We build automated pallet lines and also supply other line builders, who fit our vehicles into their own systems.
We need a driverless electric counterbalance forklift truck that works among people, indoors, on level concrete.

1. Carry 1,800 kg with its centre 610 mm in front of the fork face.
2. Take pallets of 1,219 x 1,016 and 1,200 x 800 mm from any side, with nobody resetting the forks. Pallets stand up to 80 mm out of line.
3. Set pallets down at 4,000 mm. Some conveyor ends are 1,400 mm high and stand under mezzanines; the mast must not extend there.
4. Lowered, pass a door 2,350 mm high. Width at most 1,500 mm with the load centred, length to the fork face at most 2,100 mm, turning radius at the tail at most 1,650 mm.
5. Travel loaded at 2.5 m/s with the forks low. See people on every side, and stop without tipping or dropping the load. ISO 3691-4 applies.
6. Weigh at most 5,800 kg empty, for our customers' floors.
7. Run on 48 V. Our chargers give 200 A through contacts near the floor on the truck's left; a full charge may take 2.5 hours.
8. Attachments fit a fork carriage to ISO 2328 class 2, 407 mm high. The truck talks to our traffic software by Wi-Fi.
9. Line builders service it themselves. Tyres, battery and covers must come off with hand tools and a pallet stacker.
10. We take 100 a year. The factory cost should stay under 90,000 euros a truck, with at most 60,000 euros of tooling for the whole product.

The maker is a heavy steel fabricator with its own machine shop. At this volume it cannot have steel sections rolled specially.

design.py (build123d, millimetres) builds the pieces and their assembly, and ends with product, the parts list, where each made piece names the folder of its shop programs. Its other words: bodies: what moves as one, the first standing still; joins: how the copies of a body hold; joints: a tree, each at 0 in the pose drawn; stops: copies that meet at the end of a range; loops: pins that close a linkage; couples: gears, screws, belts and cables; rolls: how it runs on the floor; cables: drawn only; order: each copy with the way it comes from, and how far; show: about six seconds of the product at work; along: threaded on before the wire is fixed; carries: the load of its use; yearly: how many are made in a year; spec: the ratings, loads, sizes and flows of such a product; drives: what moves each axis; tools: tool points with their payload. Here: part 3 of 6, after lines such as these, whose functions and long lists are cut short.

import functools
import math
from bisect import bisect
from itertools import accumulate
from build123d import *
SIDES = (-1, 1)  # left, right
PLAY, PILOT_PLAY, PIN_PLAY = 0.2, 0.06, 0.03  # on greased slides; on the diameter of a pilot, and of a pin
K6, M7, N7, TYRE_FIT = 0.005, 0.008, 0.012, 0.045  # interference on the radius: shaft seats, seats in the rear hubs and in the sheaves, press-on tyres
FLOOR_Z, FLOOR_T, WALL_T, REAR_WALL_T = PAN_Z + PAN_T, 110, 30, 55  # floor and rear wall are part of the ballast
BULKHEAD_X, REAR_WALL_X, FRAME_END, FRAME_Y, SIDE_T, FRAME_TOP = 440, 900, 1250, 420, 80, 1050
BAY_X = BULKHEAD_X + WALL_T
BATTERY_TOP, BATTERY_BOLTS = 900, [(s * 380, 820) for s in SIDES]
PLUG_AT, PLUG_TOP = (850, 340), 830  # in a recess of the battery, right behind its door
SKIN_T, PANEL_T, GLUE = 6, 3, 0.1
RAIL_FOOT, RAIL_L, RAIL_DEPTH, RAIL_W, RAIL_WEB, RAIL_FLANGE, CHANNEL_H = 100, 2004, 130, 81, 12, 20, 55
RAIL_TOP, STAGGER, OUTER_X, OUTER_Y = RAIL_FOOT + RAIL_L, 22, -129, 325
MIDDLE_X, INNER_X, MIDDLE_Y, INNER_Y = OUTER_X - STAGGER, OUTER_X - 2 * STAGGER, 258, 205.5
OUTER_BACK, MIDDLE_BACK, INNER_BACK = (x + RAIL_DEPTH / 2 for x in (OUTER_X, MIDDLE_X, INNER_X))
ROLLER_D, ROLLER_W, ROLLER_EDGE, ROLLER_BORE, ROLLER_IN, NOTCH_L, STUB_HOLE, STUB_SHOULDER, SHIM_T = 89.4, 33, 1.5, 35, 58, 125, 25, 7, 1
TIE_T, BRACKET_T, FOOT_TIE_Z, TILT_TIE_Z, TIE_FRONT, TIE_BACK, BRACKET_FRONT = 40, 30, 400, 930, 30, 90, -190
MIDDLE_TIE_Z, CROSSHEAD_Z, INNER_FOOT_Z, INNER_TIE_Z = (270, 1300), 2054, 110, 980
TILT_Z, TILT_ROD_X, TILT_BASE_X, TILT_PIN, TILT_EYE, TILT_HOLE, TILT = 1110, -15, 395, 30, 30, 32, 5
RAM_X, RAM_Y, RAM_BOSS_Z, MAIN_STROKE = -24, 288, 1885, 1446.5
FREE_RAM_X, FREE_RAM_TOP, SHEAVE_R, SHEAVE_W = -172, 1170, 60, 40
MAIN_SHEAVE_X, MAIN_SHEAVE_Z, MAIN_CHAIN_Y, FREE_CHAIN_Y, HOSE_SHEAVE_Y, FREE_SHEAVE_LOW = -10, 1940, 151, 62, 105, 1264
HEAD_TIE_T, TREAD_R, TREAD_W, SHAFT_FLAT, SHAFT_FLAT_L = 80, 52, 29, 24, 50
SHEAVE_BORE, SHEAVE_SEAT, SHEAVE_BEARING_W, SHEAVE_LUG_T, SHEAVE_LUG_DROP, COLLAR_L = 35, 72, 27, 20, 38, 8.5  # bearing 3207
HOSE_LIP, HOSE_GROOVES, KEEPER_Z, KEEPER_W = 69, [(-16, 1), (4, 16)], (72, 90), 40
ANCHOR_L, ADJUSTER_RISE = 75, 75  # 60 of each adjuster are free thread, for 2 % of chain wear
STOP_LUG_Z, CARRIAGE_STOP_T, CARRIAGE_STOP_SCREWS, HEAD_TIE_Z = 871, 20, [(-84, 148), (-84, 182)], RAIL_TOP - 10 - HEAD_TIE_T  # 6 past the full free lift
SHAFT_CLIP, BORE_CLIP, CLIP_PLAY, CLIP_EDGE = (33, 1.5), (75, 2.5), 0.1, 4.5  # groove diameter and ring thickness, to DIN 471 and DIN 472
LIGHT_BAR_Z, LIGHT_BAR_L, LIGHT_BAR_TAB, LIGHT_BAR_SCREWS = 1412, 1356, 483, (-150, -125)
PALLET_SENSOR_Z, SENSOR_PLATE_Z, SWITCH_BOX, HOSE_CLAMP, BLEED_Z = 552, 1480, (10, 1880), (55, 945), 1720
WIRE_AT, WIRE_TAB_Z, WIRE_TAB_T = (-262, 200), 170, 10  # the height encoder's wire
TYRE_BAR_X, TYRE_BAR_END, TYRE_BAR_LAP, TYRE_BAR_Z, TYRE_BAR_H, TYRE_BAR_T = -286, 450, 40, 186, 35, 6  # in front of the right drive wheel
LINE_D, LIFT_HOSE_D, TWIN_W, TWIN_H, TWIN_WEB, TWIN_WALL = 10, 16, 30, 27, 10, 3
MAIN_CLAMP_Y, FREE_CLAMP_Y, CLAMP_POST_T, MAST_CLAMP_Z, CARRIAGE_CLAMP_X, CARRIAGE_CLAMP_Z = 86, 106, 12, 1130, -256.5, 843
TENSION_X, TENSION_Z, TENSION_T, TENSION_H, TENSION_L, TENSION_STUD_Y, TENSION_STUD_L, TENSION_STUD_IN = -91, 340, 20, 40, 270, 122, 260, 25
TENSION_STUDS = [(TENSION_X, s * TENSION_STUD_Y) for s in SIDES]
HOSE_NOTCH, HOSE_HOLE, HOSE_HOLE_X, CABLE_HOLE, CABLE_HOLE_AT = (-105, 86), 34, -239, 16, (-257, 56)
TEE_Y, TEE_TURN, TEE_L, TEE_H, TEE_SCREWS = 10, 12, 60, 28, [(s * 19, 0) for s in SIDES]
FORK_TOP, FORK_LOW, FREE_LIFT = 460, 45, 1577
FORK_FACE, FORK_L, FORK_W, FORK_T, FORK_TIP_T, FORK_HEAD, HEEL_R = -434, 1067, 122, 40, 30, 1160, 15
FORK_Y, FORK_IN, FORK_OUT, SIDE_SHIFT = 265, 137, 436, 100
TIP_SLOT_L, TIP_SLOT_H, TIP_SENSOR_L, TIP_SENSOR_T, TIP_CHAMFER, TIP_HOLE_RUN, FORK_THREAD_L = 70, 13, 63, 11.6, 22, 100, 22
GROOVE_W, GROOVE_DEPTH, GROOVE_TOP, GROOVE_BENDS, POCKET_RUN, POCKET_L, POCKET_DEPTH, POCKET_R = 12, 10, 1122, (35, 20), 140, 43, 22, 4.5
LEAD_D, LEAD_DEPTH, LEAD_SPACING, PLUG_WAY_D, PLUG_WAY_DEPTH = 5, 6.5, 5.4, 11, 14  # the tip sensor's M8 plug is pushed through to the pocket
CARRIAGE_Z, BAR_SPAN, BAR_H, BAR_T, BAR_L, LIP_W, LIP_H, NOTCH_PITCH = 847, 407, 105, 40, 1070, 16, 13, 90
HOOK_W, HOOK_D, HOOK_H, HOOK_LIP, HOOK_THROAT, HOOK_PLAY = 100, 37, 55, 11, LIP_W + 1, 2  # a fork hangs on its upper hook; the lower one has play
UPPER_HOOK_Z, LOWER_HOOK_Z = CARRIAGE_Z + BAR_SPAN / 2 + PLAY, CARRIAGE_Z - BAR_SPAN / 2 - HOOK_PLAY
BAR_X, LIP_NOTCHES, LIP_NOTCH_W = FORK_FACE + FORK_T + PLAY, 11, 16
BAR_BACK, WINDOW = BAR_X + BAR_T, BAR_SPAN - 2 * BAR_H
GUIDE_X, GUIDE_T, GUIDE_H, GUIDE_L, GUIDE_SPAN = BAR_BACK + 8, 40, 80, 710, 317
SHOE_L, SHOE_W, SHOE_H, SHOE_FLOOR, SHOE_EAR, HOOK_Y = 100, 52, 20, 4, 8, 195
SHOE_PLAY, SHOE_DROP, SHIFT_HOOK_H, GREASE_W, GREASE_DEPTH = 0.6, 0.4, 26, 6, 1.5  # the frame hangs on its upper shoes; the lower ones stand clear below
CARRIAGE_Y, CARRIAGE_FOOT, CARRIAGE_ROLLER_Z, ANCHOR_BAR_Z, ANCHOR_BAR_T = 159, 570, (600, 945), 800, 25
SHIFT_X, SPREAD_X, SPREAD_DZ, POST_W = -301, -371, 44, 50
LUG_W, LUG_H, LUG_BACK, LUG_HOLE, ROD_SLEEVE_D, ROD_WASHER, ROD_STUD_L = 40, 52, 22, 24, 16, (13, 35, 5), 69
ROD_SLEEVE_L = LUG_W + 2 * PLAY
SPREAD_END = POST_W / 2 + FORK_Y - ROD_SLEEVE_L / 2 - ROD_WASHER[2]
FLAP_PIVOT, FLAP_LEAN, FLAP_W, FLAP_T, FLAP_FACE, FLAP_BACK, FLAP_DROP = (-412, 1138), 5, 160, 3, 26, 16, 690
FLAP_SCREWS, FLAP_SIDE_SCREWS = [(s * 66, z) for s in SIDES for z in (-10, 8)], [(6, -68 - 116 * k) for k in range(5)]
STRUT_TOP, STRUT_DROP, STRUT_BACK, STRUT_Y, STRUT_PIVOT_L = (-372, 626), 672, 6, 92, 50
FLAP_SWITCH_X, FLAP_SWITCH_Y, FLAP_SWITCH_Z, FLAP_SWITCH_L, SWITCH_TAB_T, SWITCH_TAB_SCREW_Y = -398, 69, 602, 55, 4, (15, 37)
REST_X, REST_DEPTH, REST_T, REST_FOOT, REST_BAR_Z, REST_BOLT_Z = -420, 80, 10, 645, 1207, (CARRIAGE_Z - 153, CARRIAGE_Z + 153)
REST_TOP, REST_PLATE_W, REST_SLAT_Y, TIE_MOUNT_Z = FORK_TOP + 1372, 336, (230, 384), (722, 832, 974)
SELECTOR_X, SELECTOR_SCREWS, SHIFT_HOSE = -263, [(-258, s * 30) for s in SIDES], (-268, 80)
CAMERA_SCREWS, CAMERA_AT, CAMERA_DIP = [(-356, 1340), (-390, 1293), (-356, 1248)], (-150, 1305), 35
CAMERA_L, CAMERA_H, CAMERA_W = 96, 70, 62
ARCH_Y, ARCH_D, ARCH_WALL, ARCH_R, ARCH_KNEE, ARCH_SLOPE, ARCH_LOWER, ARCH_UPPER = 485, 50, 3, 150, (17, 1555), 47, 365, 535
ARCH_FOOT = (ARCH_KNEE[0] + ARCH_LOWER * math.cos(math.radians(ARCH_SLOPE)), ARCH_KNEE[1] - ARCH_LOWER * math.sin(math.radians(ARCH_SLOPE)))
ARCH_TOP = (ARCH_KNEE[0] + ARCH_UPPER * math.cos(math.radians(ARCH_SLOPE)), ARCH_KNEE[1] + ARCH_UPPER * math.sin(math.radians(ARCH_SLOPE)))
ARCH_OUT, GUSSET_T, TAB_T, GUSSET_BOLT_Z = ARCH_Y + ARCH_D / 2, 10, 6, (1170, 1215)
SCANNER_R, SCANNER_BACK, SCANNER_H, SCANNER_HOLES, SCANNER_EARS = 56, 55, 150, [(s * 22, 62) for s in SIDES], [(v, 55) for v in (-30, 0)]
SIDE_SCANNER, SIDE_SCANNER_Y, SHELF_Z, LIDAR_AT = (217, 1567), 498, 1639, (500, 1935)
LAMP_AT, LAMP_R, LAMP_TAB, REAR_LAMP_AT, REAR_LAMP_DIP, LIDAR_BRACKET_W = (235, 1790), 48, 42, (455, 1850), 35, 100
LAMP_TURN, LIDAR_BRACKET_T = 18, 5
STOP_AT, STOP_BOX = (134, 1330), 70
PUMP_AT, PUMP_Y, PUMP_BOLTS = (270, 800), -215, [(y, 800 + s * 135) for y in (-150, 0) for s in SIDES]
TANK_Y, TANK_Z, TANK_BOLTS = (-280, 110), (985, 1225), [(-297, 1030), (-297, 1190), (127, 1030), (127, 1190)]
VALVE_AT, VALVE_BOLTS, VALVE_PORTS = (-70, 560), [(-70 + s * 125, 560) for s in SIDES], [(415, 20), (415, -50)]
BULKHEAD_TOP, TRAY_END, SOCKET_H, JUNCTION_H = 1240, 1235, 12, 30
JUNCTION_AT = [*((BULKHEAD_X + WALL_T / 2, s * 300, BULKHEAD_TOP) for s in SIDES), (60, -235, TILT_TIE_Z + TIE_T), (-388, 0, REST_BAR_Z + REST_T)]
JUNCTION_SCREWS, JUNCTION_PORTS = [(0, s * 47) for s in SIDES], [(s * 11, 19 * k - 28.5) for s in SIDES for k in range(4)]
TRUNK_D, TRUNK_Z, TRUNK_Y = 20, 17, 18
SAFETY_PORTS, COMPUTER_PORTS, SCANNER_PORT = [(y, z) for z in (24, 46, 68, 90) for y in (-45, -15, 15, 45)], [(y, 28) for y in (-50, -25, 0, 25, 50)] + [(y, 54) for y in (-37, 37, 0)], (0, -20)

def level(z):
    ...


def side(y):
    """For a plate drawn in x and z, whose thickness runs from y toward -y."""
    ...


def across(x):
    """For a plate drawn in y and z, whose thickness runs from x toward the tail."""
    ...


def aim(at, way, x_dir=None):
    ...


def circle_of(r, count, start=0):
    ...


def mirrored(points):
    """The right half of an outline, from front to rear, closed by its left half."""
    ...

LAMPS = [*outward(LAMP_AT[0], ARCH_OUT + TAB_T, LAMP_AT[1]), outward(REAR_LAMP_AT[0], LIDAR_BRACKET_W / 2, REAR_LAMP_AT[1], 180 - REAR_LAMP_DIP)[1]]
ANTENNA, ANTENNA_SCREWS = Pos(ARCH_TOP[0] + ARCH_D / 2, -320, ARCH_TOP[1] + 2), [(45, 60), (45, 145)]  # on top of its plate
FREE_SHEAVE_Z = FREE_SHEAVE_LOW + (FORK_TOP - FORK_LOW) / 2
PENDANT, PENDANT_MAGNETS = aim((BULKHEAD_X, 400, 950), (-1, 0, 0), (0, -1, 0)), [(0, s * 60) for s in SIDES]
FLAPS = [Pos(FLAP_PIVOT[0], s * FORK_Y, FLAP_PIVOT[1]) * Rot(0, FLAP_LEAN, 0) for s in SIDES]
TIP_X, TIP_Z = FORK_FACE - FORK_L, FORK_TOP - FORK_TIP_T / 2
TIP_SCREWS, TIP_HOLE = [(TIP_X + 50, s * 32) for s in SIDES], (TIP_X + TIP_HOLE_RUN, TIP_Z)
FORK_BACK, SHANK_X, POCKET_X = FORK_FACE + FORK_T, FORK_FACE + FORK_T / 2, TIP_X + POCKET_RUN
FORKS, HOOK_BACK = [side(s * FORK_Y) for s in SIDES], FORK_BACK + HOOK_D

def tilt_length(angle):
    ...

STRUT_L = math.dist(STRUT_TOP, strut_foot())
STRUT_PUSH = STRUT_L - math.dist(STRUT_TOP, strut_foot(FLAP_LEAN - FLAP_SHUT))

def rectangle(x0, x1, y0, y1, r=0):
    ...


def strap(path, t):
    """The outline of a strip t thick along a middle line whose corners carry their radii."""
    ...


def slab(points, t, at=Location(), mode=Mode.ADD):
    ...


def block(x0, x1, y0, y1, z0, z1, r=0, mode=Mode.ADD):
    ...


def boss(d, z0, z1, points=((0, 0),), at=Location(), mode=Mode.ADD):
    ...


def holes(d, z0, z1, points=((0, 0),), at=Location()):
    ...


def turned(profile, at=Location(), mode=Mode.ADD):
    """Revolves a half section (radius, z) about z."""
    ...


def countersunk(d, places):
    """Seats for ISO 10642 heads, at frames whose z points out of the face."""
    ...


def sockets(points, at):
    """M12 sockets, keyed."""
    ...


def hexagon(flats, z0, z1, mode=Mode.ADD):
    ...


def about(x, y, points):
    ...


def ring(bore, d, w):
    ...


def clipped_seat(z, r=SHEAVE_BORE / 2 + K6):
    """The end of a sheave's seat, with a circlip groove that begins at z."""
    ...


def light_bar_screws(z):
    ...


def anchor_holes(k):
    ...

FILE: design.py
def make_carriage_stop():  # a lug of the carriage plate meets it before the rollers leave their rails
    with BuildPart() as stop:
        slab([(-126, 128, 3), (-68, 128, 3), (-68, 200, 3), (INNER_BACK + 2, 200, 3), (INNER_BACK + 2, 162, 5), (-126, 162, 3)], CARRIAGE_STOP_T)
        holes(10, 0, CARRIAGE_STOP_T, CARRIAGE_STOP_SCREWS)
    return stop.part


def sheave(lip, grooves):
    w, seat, b = SHEAVE_W / 2, SHEAVE_SEAT / 2 - N7, SHEAVE_BEARING_W / 2
    floor, groove = BORE_CLIP[0] / 2, b + BORE_CLIP[1] + CLIP_PLAY
    tread = [p for z0, z1 in grooves for p in ((lip, z0), (TREAD_R, z0), (TREAD_R, z1), (lip, z1))]
    with BuildPart() as part:
        turned([(seat + 0.5, -w), (lip - 1, -w), (lip, 1 - w), *tread, (lip, w - 1), (lip - 1, w), (seat - 4, w),
                (seat - 4, b), (seat, b), (seat, -b), (floor, -b), (floor, -groove), (seat, -groove), (seat, 0.5 - w)])
    return part.part


def make_sheave():  # tread and flanges to ISO 4347, for leaf chain BL634 (LH1234)
    return sheave(SHEAVE_R + 6, [(-TREAD_W / 2, TREAD_W / 2)])


def make_hose_sheave():  # a groove for each line, deeper than the line is thick
    return sheave(HOSE_LIP, HOSE_GROOVES)


def make_sheave_keeper():  # keeps slack chains and hoses in the grooves of the free lift's sheaves
    foot, end, (low, top) = SHAFT_FLAT_L / 2 - 2, HOSE_SHEAVE_Y + SHEAVE_W / 2, KEEPER_Z
    half = [(foot, SHAFT_FLAT), (foot, low, 8), (end, low), (end, top, 8)]
    with BuildPart() as keeper:
        slab([*half, *((-p[0], *p[1:]) for p in half[::-1])], KEEPER_W)
        holes(17.5, 0, top - SHAFT_FLAT, [(0, KEEPER_W / 2)], side(top))
    return keeper.part


def make_sheave_bearing():
    b = SHEAVE_BEARING_W / 2
    half = [(SHEAVE_BORE / 2, b, 1), (23, b), (23, b - 1), (31, b - 1), (31, b), (SHEAVE_SEAT / 2, b, 1)]
    with BuildPart() as bearing:
        turned([*half, *((p[0], -p[1], *p[2:]) for p in half[::-1])])
    return bearing.part


def circlip(bore, d, t):
    with BuildPart() as clip:
        add(ring(bore, d, t))
        block(0, d, -3, 3, 0, t, mode=Mode.SUBTRACT)
    return clip.part


def make_sheave_spacer():
    return ring(SHEAVE_BORE + 0.2, 43, HOSE_SHEAVE_Y - FREE_CHAIN_Y - SHEAVE_BEARING_W)


def make_sheave_shaft():
    collar = FREE_CHAIN_Y - SHEAVE_BEARING_W / 2
    half = [(30, collar - 9), (29, collar - 8), (22, collar - 8), (22, collar), (SHEAVE_BORE / 2 + K6, collar), *clipped_seat(HOSE_SHEAVE_Y + SHEAVE_BEARING_W / 2)]
    with BuildPart() as shaft:
        turned([*half, *((x, -z) for x, z in half[::-1])])
        holes(17.5, -30, 30, at=side(0))
        for s in SIDES:
            block(-30, 30, *sorted((s * SHAFT_FLAT, s * 30)), -SHAFT_FLAT_L / 2, SHAFT_FLAT_L / 2, mode=Mode.SUBTRACT)
    return shaft.part


def chain_anchor(length):
    with BuildPart() as anchor:
        boss(16, -length, 0)
        block(-11, 11, -13, 13, 0, 40)
        block(-11, 11, -9, 9, 18, 40, mode=Mode.SUBTRACT)
        boss(8, -13, 13, [(0, 30)], side(0))
    return anchor.part


def make_chain_anchor():
    return chain_anchor(ANCHOR_L)


def make_chain_adjuster():
    return chain_anchor(ANCHOR_L + ADJUSTER_RISE)


# Cylinders lie along z. The piston stops against the ends of the bore.

def barrel(d, bore, rod, z0, z1, low, high):
    turned([(0, z0), (d / 2, z0), (d / 2, z1 - 3), (d / 2 - 3, z1), (rod / 2 + 0.03, z1), (rod / 2 + 0.03, high), (bore / 2, high), (bore / 2, low), (0, low)])


def piston(bore, rod, z0, length, end):
    turned([(0, z0), (bore / 2 - 0.03, z0), (bore / 2 - 0.03, z0 + length), (rod / 2, z0 + length), (rod / 2, end), (0, end)])


RAM_L, FREE_RAM_Z, FREE_STROKE = CROSSHEAD_Z - FOOT_TIE_Z - TIE_T, INNER_FOOT_Z + TIE_T, (FREE_LIFT - FORK_LOW) / 2


def make_lift_barrel():
    lug = RAM_BOSS_Z - FOOT_TIE_Z - TIE_T
    with BuildPart() as unit:
        barrel(60, 50, 45, 0, RAM_L - 25, 30, 90 + MAIN_STROKE)
        boss(20, -20, 0)
        block(26, OUTER_Y - RAM_Y, -12, 12, lug - 15, lug + 15)
        holes(8, 26, OUTER_Y - RAM_Y, [(0, lug)], across(0))
        holes(8, 24, 30, [(0, BLEED_Z - FOOT_TIE_Z - TIE_T)], across(0))
    return unit.part


def make_bleed_screw():
    with BuildPart() as unit:
        hexagon(17, 0, 10)
        turned([(0, -4.5), (4, -4.5), (4, 20), (2.5, 22), (2.5, 34), (0, 34)])
    return unit.part


def make_lift_rod():
    with BuildPart() as unit:
        piston(50, 45, 30, 60, RAM_L)
        holes(16, RAM_L - 32, RAM_L)
    return unit.part


def make_free_lift_barrel():
    with BuildPart() as unit:
        barrel(90, 75, 65, 0, FREE_RAM_TOP - FREE_RAM_Z, 120, 200 + FREE_STROKE)
        holes(16, 0, 32)
    return unit.part


def make_free_lift_rod():
    end = FREE_SHEAVE_Z - SHAFT_FLAT - FREE_RAM_Z
    with BuildPart() as unit:
        piston(75, 65, 120 + (FORK_TOP - FORK_LOW) / 2, 80, end - 20)
        boss(40, end - 20, end)
        holes(16, end - 32, end)
    return unit.part


def eye(z, d=60, bore=TILT_PIN, w=TILT_EYE):
    boss(d, -w / 2, w / 2, [(0, z)], side(0))
    holes(bore, -w / 2, w / 2, [(0, z)], side(0))


def make_tilt_barrel():
    stroke = tilt_length(-TILT) - tilt_length(TILT)
    with BuildPart() as unit:
        barrel(84, 70, 32, 40, 125 + stroke, 55, 90 + stroke)
        block(-22, 22, -TILT_EYE / 2, TILT_EYE / 2, 16, 40)
        eye(0)
    return unit.part


def make_tilt_rod():
    with BuildPart() as unit:
        piston(70, 32, 55 + tilt_length(0) - tilt_length(TILT), 35, tilt_length(0) - 40)
        block(-18, 18, -TILT_EYE / 2, TILT_EYE / 2, tilt_length(0) - 40, tilt_length(0) - 16)
        eye(tilt_length(0))
    return unit.part


def make_light_bar():
    with BuildPart() as unit:
        block(-220, BRACKET_FRONT - 2, -LIGHT_BAR_L / 2, LIGHT_BAR_L / 2, 0, 64)
        block(-220, -216, 4 - LIGHT_BAR_L / 2, LIGHT_BAR_L / 2 - 4, 8, 26, mode=Mode.SUBTRACT)
        for y in (-LIGHT_BAR_TAB, LIGHT_BAR_TAB):
            block(BRACKET_FRONT - 4, -110, y - 16, y + 16, 0, 3)
            holes(6.6, 0, 3, light_bar_screws(y))
    return unit.part


def make_light_bar_lens():
    with BuildPart() as unit:
        block(-221, -216, 4 - LIGHT_BAR_L / 2, LIGHT_BAR_L / 2 - 4, 8, 26)
    return unit.part


PALLET_SCREWS = [(-135, s * 45) for s in SIDES]


def make_pallet_sensor_bracket():
    with BuildPart() as bracket:
        slab(strap([(-160, 2), (-104, 2, 6), (-104, 78, 6), (-195, 78)], 4), 124, side(62))
        slab([(-200, -45), (-160, 0, 12), (-200, 45)], 10, level(72), Mode.SUBTRACT)
        holes(5.5, 76, 80, PALLET_SCREWS)
    return bracket.part


def make_pallet_sensor():
    with BuildPart() as unit:
        block(-218, -115, -58, 58, 26, 76, 5)
        block(-218, -216, -50, 50, 34, 68, mode=Mode.SUBTRACT)
        holes(5, 64, 76, PALLET_SCREWS)
    return unit.part


def make_pallet_sensor_plug():
    with BuildPart() as unit:
        boss(20, 76, 92, [(-180, 0)])
    return unit.part


TILT_SENSOR_SCREWS = [(x, 0) for x in (-30, 20)]


def make_tilt_sensor_plate():
    with BuildPart() as plate:
        block(-132, 45, -50, 50, 0, TAB_T, 6)
        holes(5, 0, TAB_T, TILT_SENSOR_SCREWS)
    return plate.part


def make_tilt_sensor():
    with BuildPart() as unit:
        block(-38, 28, -25, 25, 0, 4, 5)
        block(-23, 13, -25, 25, 4, 30, 4)
        holes(5.5, 0, 4, TILT_SENSOR_SCREWS)
    return unit.part


def make_mast_switch_box():
    with BuildPart() as unit:
        block(-14, 14, -20, 12, 0, 3, 3)
        block(-42, 14, -122, -18, -30, 3, 4)
        boss(18, 3, 8, [(-10, -75), (-10, -100)])
        holes(6.6, 0, 3)
    return unit.part


def make_hose_clamp():
    with BuildPart() as unit:
        block(-50, 40, -15, 15, 0, 36, 3)
        holes(9, 0, 36)
        for x, d in ((-28, 27), (16, 10.5), (30, 10.5)):
            holes(d, -15, 15, [(x, 18)], side(0))
    return unit.part


def twin_clamp(inboard, outboard):
    """The bolt lies along z, the lines along y."""
    with BuildPart() as unit:
        block(-TWIN_WEB / 2 - inboard - TWIN_WALL, TWIN_WEB / 2 + outboard + TWIN_WALL, -TWIN_W / 2, TWIN_W / 2, 0, TWIN_H + TWIN_WALL, 2)
        holes(6.6, 0, TWIN_H + TWIN_WALL)
        for s, d in zip(SIDES, (inboard, outboard)):
            holes(d, -TWIN_W / 2, TWIN_W / 2, [(s * (TWIN_WEB + d) / 2, TWIN_H / 2)], side(0))
    return unit.part


def make_twin_clamp():
    return twin_clamp(LINE_D, LINE_D)


def make_lift_hose_clamp():
    return twin_clamp(LIFT_HOSE_D, LINE_D)


def clamp_post(height):
    """It hangs from its tapped hole."""
    with BuildPart() as post:
        block(-TWIN_W / 2, TWIN_W / 2, -height, TWIN_W / 2, 0, CLAMP_POST_T)
        holes(6, 0, CLAMP_POST_T)
    return post.part


def make_mast_clamp_post():
    return clamp_post(MAST_CLAMP_Z - TILT_TIE_Z - TIE_T)


def make_carriage_clamp_post():
    return clamp_post(CARRIAGE_CLAMP_Z - ANCHOR_BAR_Z - ANCHOR_BAR_T)


def make_tension_bar():  # with the lines just taut in their clamps, its nuts draw it down by 12, which stretches them by 0.5 %; 15 more are left to take up
    with BuildPart() as bar:
        block(-TENSION_L / 2, TENSION_L / 2, -TENSION_H / 2, TENSION_H / 2, 0, TENSION_T)
        holes(6, 0, TENSION_T, [(s * y, 0) for y in (MAIN_CLAMP_Y, FREE_CLAMP_Y) for s in SIDES])
        holes(11, -TENSION_H / 2, TENSION_H / 2, [(y, TENSION_T / 2) for _, y in TENSION_STUDS], side(0))
    return bar.part


def make_trunk_tee():
    with BuildPart() as unit:
        block(-26, 26, -9, 9, 0, 4, 4)
        block(-12, 12, -TEE_L / 2, TEE_L / 2, 0, TEE_H, 3)
        boss(TRUNK_D, -TEE_L / 2 - SOCKET_H, TEE_L / 2 + SOCKET_H, [(0, TEE_H / 2)], side(0))
        sockets([(0, 0)], level(TEE_H))
        holes(6.6, 0, 4, TEE_SCREWS)
    return unit.part


def make_tyre_bar():
    y = OUTER_Y + TYRE_BAR_T / 2
    with BuildPart() as bar:
        slab(strap([(TYRE_BAR_X, TYRE_BAR_END), (TYRE_BAR_X, y, 1.5 * TYRE_BAR_T), (OUTER_X - RAIL_DEPTH / 2 + TYRE_BAR_LAP, y)], TYRE_BAR_T), TYRE_BAR_H)
    return bar.part


def make_wire_tab():
    (x, y), front = WIRE_AT, OUTER_X - RAIL_DEPTH / 2
    with BuildPart() as tab:
        slab([(front, OUTER_Y - 22), (front, OUTER_Y - 2), (x - 12, OUTER_Y - 2, 30), (x - 12, y - 12, 8), (x + 12, y - 12, 8), (x + 12, OUTER_Y - 22, 15)], WIRE_TAB_T)
        holes(6, 0, WIRE_TAB_T, [WIRE_AT])
    return tab.part


def make_wire_eye():
    with BuildPart() as eye_bolt:
        boss(6, -WIRE_TAB_T, 0)
        boss(14, 0, 4)
        boss(22, -3, 3, [(0, 13)], side(0))
        holes(12, -3, 3, [(0, 13)], side(0))
    return eye_bolt.part


# ---------------------------------------------------------------- carriage, shift frame, forks

SHIFT_SCREWS = [(0, s * 42) for s in SIDES]
SHIFT_LUG_Y, SHIFT_LUG_T, SHIFT_D, SHIFT_STUD = 470, 30, 55, 54


def make_carriage_plate():
    back, nose, (low, high) = GUIDE_X + GUIDE_T, GUIDE_X + 3, (CARRIAGE_Z + s * (GUIDE_SPAN / 2 - GUIDE_H) for s in SIDES)
    with BuildPart() as plate:
        slab([(back, low - 58), (back, low, -3), (nose, low), (nose, high), (back, high, -3), (back, high + 58), (-280, high + 58), (-265, 995, 10),
              (-128, 995, 35), (-128, STOP_LUG_Z, 4), (INNER_BACK - 4, STOP_LUG_Z), (INNER_BACK - 4, CARRIAGE_FOOT, 35), (-220, CARRIAGE_FOOT, 35), (-280, low - 58)], BRACKET_T)
        holes(SHIFT_D + 2, 0, BRACKET_T, [(SHIFT_X, CARRIAGE_Z)])
        holes(10, 0, BRACKET_T, about(SHIFT_X, CARRIAGE_Z, SHIFT_SCREWS))
        holes(STUB_HOLE, 0, BRACKET_T, [(INNER_X, z) for z in CARRIAGE_ROLLER_Z])
    return plate.part


def make_height_encoder():  # on the right carriage plate; its wire runs down to the foot of the outer mast
    with BuildPart() as unit:
        block(-39, 57, -54, 54, 0, 70, 10)
        boss(12, -68, -54, [(WIRE_AT[0] - SHIFT_X, WIRE_AT[1] - CARRIAGE_Y)], side(0))
        holes(11, 0, 10, SHIFT_SCREWS)
        holes(19, 10, 70, SHIFT_SCREWS)
    return unit.part


def make_guide_bar():
    with BuildPart() as bar:
        block(0, GUIDE_T, -GUIDE_H / 2, GUIDE_H / 2, -GUIDE_L / 2, GUIDE_L / 2)
    return bar.part


def make_anchor_bar():
    y = CARRIAGE_Y - BRACKET_T
    with BuildPart() as plate:
        slab(mirrored([(-280, y), (-208, y), (-208, 42, 5), (-228, 22, 10)]), ANCHOR_BAR_T)
        anchor_holes(3)
        holes(HOSE_HOLE, 0, ANCHOR_BAR_T, mirrored([(HOSE_HOLE_X, FREE_CLAMP_Y)]))
        holes(CABLE_HOLE, 0, ANCHOR_BAR_T, [CABLE_HOLE_AT])
        holes(10, 0, ANCHOR_BAR_T, [*mirrored([SHIFT_HOSE]), (SELECTOR_X, 0)])
        holes(8, 0, ANCHOR_BAR_T, SELECTOR_SCREWS)
    return plate.part


def make_selector_valve():
    with BuildPart() as unit:
        block(SELECTOR_X - 22, SELECTOR_X + 22, -42, 42, -60, 0, 3)
        boss(26, -100, -60, [(SELECTOR_X, 0)])
        holes(9, -60, 0, SELECTOR_SCREWS)
    return unit.part


def fork_bar(notches):
    """Along x; y runs from the fork face toward the mast, and the lip is on top."""
    with BuildPart() as bar:
        block(-BAR_L / 2, BAR_L / 2, 0, BAR_T, -BAR_H, 0)
        block(-BAR_L / 2, BAR_L / 2, LIP_W, BAR_T, -LIP_H, 0, mode=Mode.SUBTRACT)
        if notches:
            with GridLocations(NOTCH_PITCH, 0, notches, 1):
                Box(LIP_NOTCH_W, BAR_T, LIP_NOTCH_W, mode=Mode.SUBTRACT)
        for s in SIDES:
            holes(16, s * BAR_L / 2, s * (BAR_L / 2 - 36), [(BAR_T / 2, REST_BOLT_Z[1] - CARRIAGE_Z - BAR_SPAN / 2)], across(0))
    return bar.part


def make_upper_fork_bar():
    return fork_bar(LIP_NOTCHES)


def make_lower_fork_bar():
    return fork_bar(0)


def make_centre_post():  # flush with the fork bars, so that attachments pass it
    with BuildPart() as post:
        slab(rectangle(BAR_X, BAR_BACK + 6, -WINDOW / 2, WINDOW / 2), POST_W)
        holes(24, 0, POST_W, [(SPREAD_X, s * SPREAD_DZ) for s in SIDES])
    return post.part


def make_shift_lug():  # the left fork's lug and the right spread cylinder go in through its notches, and its lower half clears the left shell
    z, gap = WINDOW / 2, LUG_H / 2 + 8
    with BuildPart() as lug:
        edge = mirrored([(BAR_X + 6, z), (BAR_BACK, z, -3), (BAR_BACK, z + 50), (BAR_BACK + 22, z + 50, 8), (BAR_BACK + 32, 70, 30), (SHIFT_X + 26, 22, 20)])
        edge[4] = (SHIFT_X, SPREAD_DZ + gap, 30)
        slab(edge, SHIFT_LUG_T)
        holes(17.5, 0, SHIFT_LUG_T, [(SHIFT_X, 0)])
        block(BAR_X - 20, SPREAD_X + 20, -SPREAD_DZ - 20, 20 - SPREAD_DZ, 0, SHIFT_LUG_T, 15, Mode.SUBTRACT)
        block(BAR_X - 20, SPREAD_X + LUG_BACK + 4, SPREAD_DZ - gap, SPREAD_DZ + gap, 0, SHIFT_LUG_T, 12, Mode.SUBTRACT)
    return lug.part


def make_shift_hook():
    # Its root is ground to a half V and welded through to the bar; the V is left out
    z, lip = GUIDE_SPAN / 2 + SHOE_FLOOR, BAR_BACK + SHOE_W
    with BuildPart() as hook:
        slab([(BAR_BACK, z), (lip, z), (lip, z - SHOE_H + 2), (lip + 18, z - SHOE_H + 2), (lip + 18, z + SHIFT_HOOK_H), (BAR_BACK, z + SHIFT_HOOK_H)], SHOE_L)
        holes(6, -SHIFT_HOOK_H, 0, [(GUIDE_X + GUIDE_T / 2, SHOE_L / 2)], side(z))
    return hook.part


def make_grease_nipple():
    with BuildPart() as unit:
        hexagon(7, 0, 3)
        turned([(0, -5.5), (3, -5.5), (3, 3), (2.2, 5), (3.2, 7.5), (2, 10), (0, 10)])
    return unit.part


def make_slide_shoe():  # its ears straddle the hook
    end, x, half, floor = SHOE_L / 2 + SHOE_EAR, GUIDE_X - BAR_BACK + GUIDE_T / 2, (GUIDE_T + SHOE_PLAY) / 2, PLAY / 2 - SHOE_FLOOR
    with BuildPart() as shoe:
        block(0, SHOE_W, -end, end, -SHOE_H, 5)
        block(0, SHOE_W, -SHOE_L / 2 - PLAY, SHOE_L / 2 + PLAY, 0, 5, mode=Mode.SUBTRACT)
        block(x - half, x + half, -end, end, -SHOE_H, floor, mode=Mode.SUBTRACT)
        with BuildSketch(Plane.XY.offset(-SHOE_H)):  # the grease runs across the floor and down both flanks
            with Locations((x, 0)):
                SlotOverall(2 * (half + GREASE_DEPTH), GREASE_W)
        extrude(amount=SHOE_H + floor + GREASE_DEPTH, mode=Mode.SUBTRACT)
        holes(4, floor, 0, [(x, 0)])
    return shoe.part


def make_shift_barrel():
    with BuildPart() as unit:
        barrel(SHIFT_D, 45, 25, -280, 15, -265, -235 + 2 * SIDE_SHIFT)
        block(-SHIFT_D / 2, SHIFT_D / 2, -55, 55, 0, 10, 8)
        holes(25.06, 0, 10)
        holes(11, 0, 10, SHIFT_SCREWS)
    return unit.part


def make_shift_rod():
    end = SHIFT_LUG_Y - CARRIAGE_Y
    with BuildPart() as unit:
        piston(45, 25, -265 + SIDE_SHIFT, 30, end)
        boss(16, end, end + SHIFT_STUD)
    return unit.part

def make_spread_barrel():
    with BuildPart() as unit:
        turned([(0, -370), (17.5, -370), (17.5, 0), (12, 0), (12, 30), (8.03, 30), (8.03, -335 + FORK_OUT - FORK_IN), (14, -335 + FORK_OUT - FORK_IN), (14, -360), (0, -360)])
    return unit.part


def make_spread_rod():
    with BuildPart() as unit:
        piston(28, 16, -360 + FORK_Y - FORK_IN, 25, SPREAD_END)
        boss(12, SPREAD_END, SPREAD_END + ROD_STUD_L)
    return unit.part


def make_rod_sleeve():
    return ring(12.3, ROD_SLEEVE_D, ROD_SLEEVE_L)


def make_fork_lug():
    with BuildPart() as lug:
        block(FORK_BACK - SPREAD_X, LUG_BACK, -LUG_H / 2, LUG_H / 2, -LUG_W / 2, LUG_W / 2)
        holes(LUG_HOLE, -LUG_W / 2, LUG_W / 2)
    return lug.part


def fork_hook():
    """Its seat lies at y = 0, and the back of the shank at x = 0."""
    slab([(0, 0), (HOOK_THROAT, 0), (HOOK_THROAT, -HOOK_LIP), (HOOK_D, -HOOK_LIP), (HOOK_D, HOOK_H), (0, HOOK_H)], HOOK_W, level(-HOOK_W / 2))


def make_upper_fork_hook():  # 10 fillets on its back and ends bear 80 MPa at the rated load and 240 at the proof load
    with BuildPart() as hook:
        fork_hook()
    return hook.part


def make_lower_fork_hook():
    with BuildPart() as hook:
        fork_hook()
        for s in SIDES:
            holes(10, s * HOOK_W / 2, s * (HOOK_W / 2 - FORK_THREAD_L), [(STRUT_TOP[0] - FORK_BACK, LOWER_HOOK_Z - STRUT_TOP[1])])
        holes(6, -14, 0, [(LOWER_HOOK_Z - FLAP_SWITCH_Z, -y) for y in SWITCH_TAB_SCREW_Y], across(HOOK_D))
    return hook.part


def groove_path(start=POCKET_X + POCKET_L, end=FORK_BACK):
    """The middle of a fork's cable groove. It follows the neutral axis round the heel and up the shank."""
    return [(start, TIP_Z), (SHANK_X, TIP_Z, GROOVE_BENDS[0]), (SHANK_X, GROOVE_TOP, GROOVE_BENDS[1]), (end, GROOVE_TOP)]


def potted_leads():
    """The leads in a fork's groove, from its head down: to the pocket at the tip, and out of the potting beside the flap switch."""
    z, gap, (heel, head), low = FORK_W / 2 - LEAD_DEPTH, LEAD_SPACING / 2, GROOVE_BENDS, FLAP_SWITCH_Z - 40
    tip, switch = ([(HOOK_BACK - 10, GROOVE_TOP - s * gap, z), (SHANK_X + s * gap, GROOVE_TOP - s * gap, z, head - s * gap)] for s in SIDES)
    return ([*tip, (SHANK_X - gap, TIP_Z, z, heel - gap), (POCKET_X + POCKET_L / 2, TIP_Z, z)],
            [*switch, (SHANK_X + gap, low + 35, z, head), (SHANK_X + gap, low, FLAP_SWITCH_Y, 3 * LEAD_D), (HOOK_BACK, low, FLAP_SWITCH_Y)])


def make_fork():
    # Hooks and lug are welded on before it is hardened, so the shank has no hole under its upper hook. Each fork is crack-tested and proof-loaded to ISO 2330.
    under, w, r = FORK_TOP - FORK_T, FORK_W / 2, TIP_SLOT_H / 2
    tip = [(TIP_X, FORK_TOP), (TIP_X, FORK_TOP - FORK_TIP_T), (TIP_X + 100, FORK_TOP - FORK_TIP_T), (TIP_X + 500, under)]
    with BuildPart() as fork:
        slab([*tip, (FORK_BACK, under, 45), (FORK_BACK, FORK_HEAD, 8), (FORK_FACE, FORK_HEAD, 30), (FORK_FACE, FORK_TOP, HEEL_R)], FORK_W, level(-w))
        with BuildSketch():
            with Locations((TIP_X, TIP_Z)):
                SlotOverall(2 * TIP_SLOT_L, TIP_SLOT_H)
        extrude(amount=w, both=True, mode=Mode.SUBTRACT)
        slab(strap(groove_path(POCKET_X + POCKET_L / 2, FORK_BACK + 5), GROOVE_W), GROOVE_DEPTH, level(w - GROOVE_DEPTH), Mode.SUBTRACT)
        block(POCKET_X, POCKET_X + POCKET_L, TIP_Z - GROOVE_W / 2, TIP_Z + GROOVE_W / 2, w - POCKET_DEPTH, w, POCKET_R, Mode.SUBTRACT)
        holes(PLUG_WAY_D, TIP_X + TIP_SLOT_L - r, POCKET_X + r, [(TIP_Z, w - PLUG_WAY_DEPTH)], across(0))
        for s in SIDES:
            slab([(TIP_X, s * w), (TIP_X + TIP_CHAMFER, s * w), (TIP_X, s * (w - TIP_CHAMFER))], FORK_T, side(FORK_TOP), Mode.SUBTRACT)
            holes(10, s * w, s * (w - FORK_THREAD_L), [FLAP_PIVOT])
        holes(8.5, -w, w, [FLAP_PIVOT, TIP_HOLE])
        holes(5.5, 0, 10, TIP_SCREWS, side(FORK_TOP))
        countersunk(5, [aim((x, FORK_TOP, y), (0, 1, 0)) for x, y in TIP_SCREWS])
    return fork.part


def make_lead_potting():  # poured flush over the leads
    with BuildPart() as potting:
        slab(strap(groove_path(), GROOVE_W), GROOVE_DEPTH, level(FORK_W / 2 - GROOVE_DEPTH))
        for way in potted_leads():
            with BuildLine() as path:
                FilletPolyline(*(p[:3] for p in way), radius=[p[3] for p in way[1:-1]])
            with BuildSketch(Plane(way[0], z_dir=(1, 0, 0))):
                Circle(LEAD_D / 2)
            sweep(path=path.wire(), mode=Mode.SUBTRACT)
    return potting.part


def make_fork_tip_sensor():  # screwed up against the slot's roof
    with BuildPart() as unit:
        slab(mirrored([(2, 36), (22, 56), (TIP_SENSOR_L, 56)]), TIP_SENSOR_T, level(TIP_SLOT_H / 2 - TIP_SENSOR_T))
        holes(5, -TIP_SLOT_H / 2, TIP_SLOT_H / 2, [(x - TIP_X, y) for x, y in TIP_SCREWS])
    return unit.part


def make_flap_switch():
    with BuildPart() as unit:
        boss(12, 0, FLAP_SWITCH_L)
    return unit.part


def make_switch_tab():  # on the lower hook; its switch looks past the shank at the flap
    with BuildPart() as tab:
        block(-FLAP_SWITCH_Y - 12, 10 - SWITCH_TAB_SCREW_Y[0], -12, 12, 0, SWITCH_TAB_T, 5)
        holes(12.3, 0, SWITCH_TAB_T, [(-FLAP_SWITCH_Y, 0)])
        holes(6.6, 0, SWITCH_TAB_T, [(-y, 0) for y in SWITCH_TAB_SCREW_Y])
    return tab.part


def make_switch_nut():
    with BuildPart() as nut:
        hexagon(17, 0, 4)
        holes(12, 0, 4)
    return nut.part


def load_flap(inboard):
    x, y = FLAP_T / 2 - FLAP_FACE, (FLAP_W - FLAP_T) / 2
    with BuildPart() as flap:
        slab(strap([(FLAP_BACK, -y), (x, -y, 1.5 * FLAP_T), (x, y, 1.5 * FLAP_T), (FLAP_BACK, y)], FLAP_T), FLAP_DROP + 22, level(-FLAP_DROP))
        block(-FLAP_FACE, 9 - FLAP_FACE, -FLAP_W, FLAP_W, -FLAP_DROP, 55 - FLAP_DROP, mode=Mode.SUBTRACT)
        holes(12.3, -FLAP_W, FLAP_W, at=side(0))
        holes(6.1, -FLAP_W, FLAP_W, [(STRUT_BACK, -STRUT_DROP)], side(0))
        holes(5, -FLAP_FACE, 0, FLAP_SCREWS, across(0))
        holes(5, 0, -inboard * FLAP_W, FLAP_SIDE_SCREWS, side(0))
        holes(6, -FLAP_FACE, 0, [(s * 55, 75 - FLAP_DROP) for s in SIDES], across(0))
    return flap.part


def make_left_load_flap():
    return load_flap(1)


def make_right_load_flap():
    return load_flap(-1)


def flap_screws(k):
    """Frames of the screws in the face of the left (0) or right flap, and in its inboard flange."""
    inboard = -SIDES[k]
    return spots([FLAPS[k] * across(-FLAP_FACE)], FLAP_SCREWS, flip=True) + [FLAPS[k] * aim((x, inboard * FLAP_W / 2, z), (0, inboard, 0)) for x, z in FLAP_SIDE_SCREWS]


def make_strut_barrel():
    stroke, seat = STRUT_PUSH + 4, HOOK_W / 2 - STRUT_Y
    with BuildPart() as unit:
        barrel(15, 12, 6, 8, 100, 72 - stroke, 80)
        boss(20, seat + PLAY, seat + STRUT_PIVOT_L - PLAY, at=across(0))
        holes(12.06, seat, seat + STRUT_PIVOT_L, at=across(0))
    return unit.part


def make_strut_rod():
    with BuildPart() as unit:
        piston(12, 6, 72, 8, STRUT_L - 6)
        boss(15, FLAP_W / 2 - STRUT_Y + PLAY, 4 - PLAY, [(0, STRUT_L)], across(0))
        holes(8.06, -20, 4, [(0, STRUT_L)], across(0))
    return unit.part


def rest_path():
    y, z = (BAR_L + REST_T) / 2, REST_TOP - REST_T / 2
    return [(-y, REST_FOOT), (-y, z, 35), (y, z, 35), (y, REST_FOOT)]


def make_backrest_frame():
    with BuildPart() as frame:
        slab(strap(rest_path(), REST_T), REST_DEPTH)
        holes(17.5, -BAR_L, BAR_L, [(z, BAR_X + BAR_T / 2 - REST_X) for z in REST_BOLT_Z], across(0))
        holes(8, -BAR_L, BAR_L, [(z, x - REST_X) for x, z in CAMERA_SCREWS], across(0))
    return frame.part


SLAT_L = REST_TOP - REST_BAR_Z - 2 * REST_T


def make_backrest_bar():
    with BuildPart() as bar:
        block(0, 60, 0, REST_T, -BAR_L / 2, BAR_L / 2)
        holes(6, -REST_T, 0, about(JUNCTION_AT[3][0] - REST_X, 0, JUNCTION_SCREWS), side(0))
    return bar.part


def make_backrest_slat():
    with BuildPart() as bar:
        block(0, 50, -4, 4, 0, SLAT_L)
    return bar.part


def make_cable_tie_mount():
    with BuildPart() as unit:
        block(-9.5, 9.5, -9.5, 9.5, 0, 4, 1)
        block(-4, 4, -4, 4, 1, 4, mode=Mode.SUBTRACT)
    return unit.part


def make_backrest_plate():
    y = REST_PLATE_W / 2 - 2
    with BuildPart() as plate:
        slab(strap([(45, -y), (2, -y, 6), (2, y, 6), (45, y)], 4), SLAT_L)
    return plate.part


CAMERA_HOLES = [(s * 25, 0) for s in SIDES]


def make_camera_bracket():
    with BuildPart() as plate:
        slab([(REST_X + 2, 1222, 6), (-215, 1222, 20), (-100, 1250, 15), (-100, 1300, 15), (-165, 1362, 15), (REST_X + 2, 1362, 6)], TAB_T)
        holes(9, 0, TAB_T, CAMERA_SCREWS)
        holes(5.5, 0, TAB_T, CAMERA_HOLES, Pos(*CAMERA_AT) * Rot(0, 0, -CAMERA_DIP))
    return plate.part


def make_camera():
    x, y = CAMERA_L / 2, CAMERA_H / 2
    with BuildPart() as unit:
        block(-x, x, -y, y, 0, CAMERA_W, 5)
        block(12 - x, x - 12, -y, 3 - y, 10, CAMERA_W - 10, mode=Mode.SUBTRACT)  # its window
        for z in (0, CAMERA_W - 12):
            holes(5, z, z + 12, CAMERA_HOLES)
        sockets([(0, CAMERA_W / 2)], across(-x - SOCKET_H))
    return unit.part


# ---------------------------------------------------------------- sensor arch

def arch_points():
    leg = [ARCH_FOOT, ARCH_KNEE, ARCH_TOP]
    return [(x, -ARCH_Y, z) for x, z in leg] + [(x, ARCH_Y, z) for x, z in leg[::-1]]


def make_arch_tube():
    with BuildPart() as tube:
        with BuildLine() as path:
            FilletPolyline(*arch_points(), radius=ARCH_R)
        with BuildSketch(Plane(arch_points()[0], z_dir=Vector(arch_points()[1]) - Vector(arch_points()[0]))):
            Circle(ARCH_D / 2)
            Circle(ARCH_D / 2 - ARCH_WALL, mode=Mode.SUBTRACT)
        sweep(path=path.wire())
    return tube.part


def make_arch_gusset():
    with BuildPart() as plate:
        slab([(205, 1325, 10), (300, 1195, 40), (430, 1148, 10), (480, 1148, 10), (480, 1238, 10), (340, 1250, 30), (228, 1365, 10)], GUSSET_T)
        holes(13.5, 0, GUSSET_T, [(BULKHEAD_X + WALL_T / 2, z) for z in GUSSET_BOLT_Z])
    return plate.part


LAMP_HOLES = [(LAMP_TAB, s * 12) for s in SIDES]
STOP_HOLE_R = 28
SHELF_SCREWS = [(SIDE_SCANNER[0] + s * 30, SIDE_SCANNER_Y + 52) for s in SIDES]


def make_scanner_hanger():
    with BuildPart() as plate:
        slab([(152, SHELF_Z + TAB_T), (290, SHELF_Z + TAB_T), (290, 1830, 10), (255, 1830, 10), (152, 1715, 10)], TAB_T)
        holes(5, 0, TAB_T, about(*LAMP_AT, LAMP_HOLES))
    return plate.part


def make_scanner_shelf():
    with BuildPart() as plate:
        block(-66, 80, -45, 45, 0, TAB_T, 6)
        holes(6.6, 0, TAB_T, [(x - SIDE_SCANNER[0], s * 14) for x, _ in SHELF_SCREWS for s in SIDES])
    return plate.part


def make_scanner_yoke():
    x, y = SCANNER_R + 2, SIDE_SCANNER[1] - SHELF_Z + 2
    with BuildPart() as yoke:
        slab(strap([(-x, 14), (-x, y, 6), (x, y, 6), (x, 14)], 4), 52, level(26))
        holes(5.5, -x - 2, x + 2, SCANNER_EARS[1:], across(0))
        with BuildSketch(Plane.YZ):  # the scanner is levelled in these slots
            with Locations(SCANNER_EARS[0]):
                SlotOverall(24, 5.5, rotation=90)
        extrude(amount=x + 2, both=True, mode=Mode.SUBTRACT)
        slab([(14, 26), (14, 42), (-20, 26)], 2 * x + 4, across(-x - 2), Mode.SUBTRACT)
        holes(8.7, -2, 2, [(u - SIDE_SCANNER[0], v - SIDE_SCANNER_Y) for u, v in SHELF_SCREWS], side(y))
    return yoke.part


def make_scanner_visor():
    y, z, r = -SCANNER_BACK - 2, SCANNER_H + 5, SCANNER_R + 2
    with BuildPart() as visor:
        slab(strap([(y, 50), (y, z, 6), (r, z)], 4), 80, across(-40))
        with BuildSketch(Plane.XY.offset(z - 2)):
            Circle(r)
            with Locations((0, y)):
                Rectangle(2 * r, 2 * 15, mode=Mode.SUBTRACT)
        extrude(amount=4)
        with BuildSketch(Plane.XY.offset(z - 2)):
            Rectangle(2 * r + 2, r + 1, align=(Align.CENTER, Align.MIN))
            Circle(r, mode=Mode.SUBTRACT)
        extrude(amount=4, mode=Mode.SUBTRACT)
        holes(5.5, -2, 2, SCANNER_HOLES, side(y))
    return visor.part


def scanner_section(z0, z1):
    slab([(-SCANNER_R, -SCANNER_BACK, 6), (SCANNER_R, -SCANNER_BACK, 6), (SCANNER_R, 8), (-SCANNER_R, 8)], z1 - z0, level(z0))
    boss(2 * SCANNER_R - 2, z0, z1)


def make_scanner_base():
    with BuildPart() as unit:
        scanner_section(0, 30)
        for s in SIDES:
            block(s * 40 - 3, s * 40 + 3, 30, SCANNER_R, 0, 5, mode=Mode.SUBTRACT)
        sockets([SCANNER_PORT], level(-SOCKET_H))
    return unit.part


def make_scanner_head():
    with BuildPart() as unit:
        scanner_section(30, 88)
        turned([(0, 88), (38, 88), (40, 100), (51, SCANNER_H - 14), (54, SCANNER_H - 12), (54, SCANNER_H, 3), (0, SCANNER_H)])
        block(-18, 18, SCANNER_R - 4.5, SCANNER_R, 52, 80, mode=Mode.SUBTRACT)  # display and keys
        holes(6, 86.5, 88, [(s * 47, y) for s in SIDES for y in (-46, 0)])  # screw heads
        holes(5, -10, 0, SCANNER_HOLES, side(-SCANNER_BACK))
        for s in SIDES:
            holes(5, s * SCANNER_R, s * (SCANNER_R - 10), SCANNER_EARS, across(0))
    return unit.part


def make_arch_cover():
    x, z, r = *ARCH_TOP, ARCH_D / 2 + 1
    with BuildPart() as cover:
        slab(strap([(x + 15, z - r), (x - r - 8, z - r, 3), (x - r - 8, z + r, 3), (x + 15, z + r)], 2), 660, level(-330))
    return cover.part


def make_antenna_plate():
    with BuildPart() as plate:
        slab([(0, 0), (78, 0, 15), (78, 205, 15), (0, 205)], 4, level(-2))
        holes(6.6, -2, 2, ANTENNA_SCREWS)
    return plate.part


def make_antenna():  # stays below the beam of the navigation scanner
    with BuildPart() as unit:
        block(15, 75, 40, 165, 0, 45, 12)
        sockets([(45, 15)], side(40))
        holes(6, 0, 10, ANTENNA_SCREWS)
    return unit.part


def make_lidar_bracket():
    t = LIDAR_BRACKET_T
    x, y = LIDAR_AT[0] - SCANNER_BACK - t / 2, (LIDAR_BRACKET_W - t) / 2
    with BuildPart() as bracket:
        slab(strap([(ARCH_TOP[0] + ARCH_D / 2, -y), (x, -y, 1.5 * t), (x, y, 1.5 * t), (ARCH_TOP[0] + ARCH_D / 2, y)], t), 165, level(1850))
        holes(5.5, -t / 2, t / 2, [(u, LIDAR_AT[1] + v) for u, v in SCANNER_HOLES], across(x))
        holes(5, -t, 0, LAMP_HOLES, LAMPS[2])
    return bracket.part


LAMP_HEAD = level(LAMP_R + 6) * Rot(0, 90 + LAMP_TURN, 0)


def make_warning_lamp():
    with BuildPart() as unit:
        block(-10, LAMP_TAB + 8, -20, 20, 0, 3, 4)
        block(-10, 15, -12, 12, 3, 14)
        slab(rectangle(-LAMP_R, LAMP_R, -LAMP_R, LAMP_R, 36), 40, LAMP_HEAD * level(-32))
        slab(rectangle(9 - LAMP_R, LAMP_R - 9, 9 - LAMP_R, LAMP_R - 9, 27), 6, LAMP_HEAD * level(-32), Mode.SUBTRACT)
        turned([(0, 30), (LAMP_R - 22, 30), (LAMP_R - 8, 8), (0, 8)], LAMP_HEAD)
        for y in (-26, -13, 13, 26):  # cooling ribs
            slab(rectangle(-32, 32, y - 1.5, y + 1.5), 24, LAMP_HEAD * level(8))
        holes(5.5, 0, 3, LAMP_HOLES)
    return unit.part


def make_lamp_lens():
    with BuildPart() as unit:
        slab(rectangle(9 - LAMP_R, LAMP_R - 9, 9 - LAMP_R, LAMP_R - 9, 27), 4, LAMP_HEAD * level(-30))
        holes(26, -30, -28, circle_of(20, 4, 45), LAMP_HEAD)
    return unit.part


def make_stop_box_tab():
    with BuildPart() as plate:
        slab([(STOP_AT[0] - 45, STOP_AT[1], 8), (STOP_AT[0], STOP_AT[1] - 45, 8), (238, 1340, 8), (180, 1402, 8)], TAB_T)
        holes(5.5, 0, TAB_T, circle_of(STOP_HOLE_R, 2), Pos(*STOP_AT))
        holes(18, 0, TAB_T, [STOP_AT])
    return plate.part


def make_stop_box():
    with BuildPart() as unit:
        block(-STOP_BOX / 2, STOP_BOX / 2, -STOP_BOX / 2, STOP_BOX / 2, 0, 36, 6)
        holes(5, 0, 12, circle_of(STOP_HOLE_R, 4, 45))
        sockets([(0, 0)], level(-SOCKET_H))
    return unit.part


def make_stop_box_lid():
    with BuildPart() as unit:
        block(-STOP_BOX / 2, STOP_BOX / 2, -STOP_BOX / 2, STOP_BOX / 2, 36, 58, 6)
        fillet(unit.edges().group_by(Axis.Z)[-1], 3)
        holes(22, 36, 58)
    return unit.part


def make_stop_button():
    with BuildPart() as unit:
        turned([(0, -22), (11, -22), (11, 0), (15, 0), (15, 12), (11, 12), (11, 20), (20, 20), (20, 34, 6), (0, 34)])
    return unit.part


def make_push_button():
    with BuildPart() as unit:
        turned([(0, -30), (11, -30), (11, 0), (15, 0), (15, 6, 2), (11, 6), (11, 8), (0, 8)])
    return unit.part


def make_key_switch():
    with BuildPart() as unit:
        add(make_push_button())
        block(-1, 1, -4.5, 4.5, -10, 8, mode=Mode.SUBTRACT)
    return unit.part


def make_display():
    with BuildPart() as unit:
        block(-125, 125, -78, 78, 3, 26, 12)
        block(-110, 110, -64, 64, 24, 26, 3, Mode.SUBTRACT)
        boss(40, 0, 3)
        boss(22, -25, 0)
    return unit.part


def make_panel_nut():
    with BuildPart() as nut:
        hexagon(27, 0, 6)
        holes(22, 0, 6)
    return nut.part


# ---------------------------------------------------------------- hydraulics and electrics

def make_pump_motor():
    x, z = PUMP_AT
    with BuildPart() as unit:
        turned([(0, 0), (45, 0), (45, -6), (62, -6), (62, 0), (100, 0), (110, 12), (110, 290), (0, 290)], aim((x, PUMP_Y, z), (0, 1, 0)))
        block(x + 70, BULKHEAD_X - 12, PUMP_BOLTS[0][0] - 20, PUMP_BOLTS[2][0] + 20, z - 70, z + 70)
        block(BULKHEAD_X - 12, BULKHEAD_X, PUMP_BOLTS[0][0] - 20, PUMP_BOLTS[2][0] + 20, z - 152, z + 152)
        holes(13.5, -12, 0, PUMP_BOLTS, across(BULKHEAD_X))
    return unit.part


def make_gear_pump():
    with BuildPart() as unit:
        block(-60, 60, -50, 50, 0, 18, 20)
        block(-45, 45, -42, 42, 18, 115, 25)
    return unit.part


def make_oil_tank():
    with BuildPart() as unit:
        block(270, BULKHEAD_X, *TANK_Y, *TANK_Z, 15)
        block(273, BULKHEAD_X - 3, TANK_Y[0] + 3, TANK_Y[1] - 3, TANK_Z[0] + 3, TANK_Z[1] - 3, 12, Mode.SUBTRACT)
        block(BULKHEAD_X - 4, BULKHEAD_X, TANK_Y[0] - 28, TANK_Y[1] + 28, TANK_Z[0] + 25, TANK_Z[1] - 15)
        boss(80, TANK_Z[1], TANK_Z[1] + 45, [(345, -190)])
        boss(45, TANK_Z[1], TANK_Z[1] + 30, [(320, -95)])
        holes(9, -4, 0, TANK_BOLTS, across(BULKHEAD_X))
    return unit.part


def make_valve_block():
    y, z = VALVE_AT
    with BuildPart() as unit:
        block(BULKHEAD_X - 90, BULKHEAD_X, y - 110, y + 110, z - 55, z + 55)
        block(BULKHEAD_X - 15, BULKHEAD_X, y - 140, y + 140, z - 25, z + 25)
        boss(36, -150, -90, [(y + 42 * k, z + s * 26) for k in range(-2, 3) for s in SIDES], across(BULKHEAD_X))
        sockets(VALVE_PORTS, level(z + 55))
        holes(11, -15, 0, VALVE_BOLTS, across(BULKHEAD_X))
    return unit.part


def make_battery():
    with BuildPart() as unit:
        block(BAY_X, REAR_WALL_X - 10, 12 - FRAME_Y, FRAME_Y - 12, FLOOR_Z + FLOOR_T, BATTERY_TOP)
        chamfer(unit.edges(), 16)
        block(PLUG_AT[0] - 160, REAR_WALL_X, PLUG_AT[1] - 70, FRAME_Y, PLUG_TOP - 60, BATTERY_TOP, mode=Mode.SUBTRACT)  # room for a hand at the plug
        block(PLUG_AT[0] - 35, PLUG_AT[0] + 35, PLUG_AT[1] - 35, PLUG_AT[1] + 35, PLUG_TOP - 60, PLUG_TOP, 4)
        for x in (520, 710):  # pockets for the forks of a stacker
            block(x, x + 130, -300, FRAME_Y, FLOOR_Z + FLOOR_T + 22, FLOOR_Z + FLOOR_T + 72, mode=Mode.SUBTRACT)
        holes(12, 0, 25, BATTERY_BOLTS, across(BAY_X))
    return unit.part


def make_pendant():
    with BuildPart() as unit:
        block(-40, 40, -100, 100, 0, 50, 15)
        holes(30 + GLUE, 0, 5, PENDANT_MAGNETS)
        boss(36, 50, 72, [(0, 65)])
        boss(20, 50, 56, [(s * 18, y) for s in SIDES for y in (-65, -30, 5)])
    return unit.part


def make_pendant_magnet():
    with BuildPart() as unit:
        boss(30, 0, 5)
    return unit.part


def make_junction_box():
    with BuildPart() as unit:
        block(-22, 22, -55, 55, 0, 4, 5)
        block(-22, 22, -39, 39, 4, JUNCTION_H, 4)
        sockets(JUNCTION_PORTS, level(JUNCTION_H))
        holes(6.6, 0, 4, JUNCTION_SCREWS)
    return unit.part


def make_network_box():
    with BuildPart() as unit:
        add(make_junction_box())
        boss(TRUNK_D, 0, SOCKET_H, [(s * TRUNK_Y, TRUNK_Z) for s in SIDES], across(22))  # trunk in and out
    return unit.part


def plug_insert(z0, z1, play=0, mode=Mode.ADD):
    """Keyed by one cut corner."""
    x, y = 10 + play, 32 + play
    slab([(-x, -y), (x, -y), (x, y - 6), (x - 6, y), (-x, y)], z1 - z0, level(z0), mode)
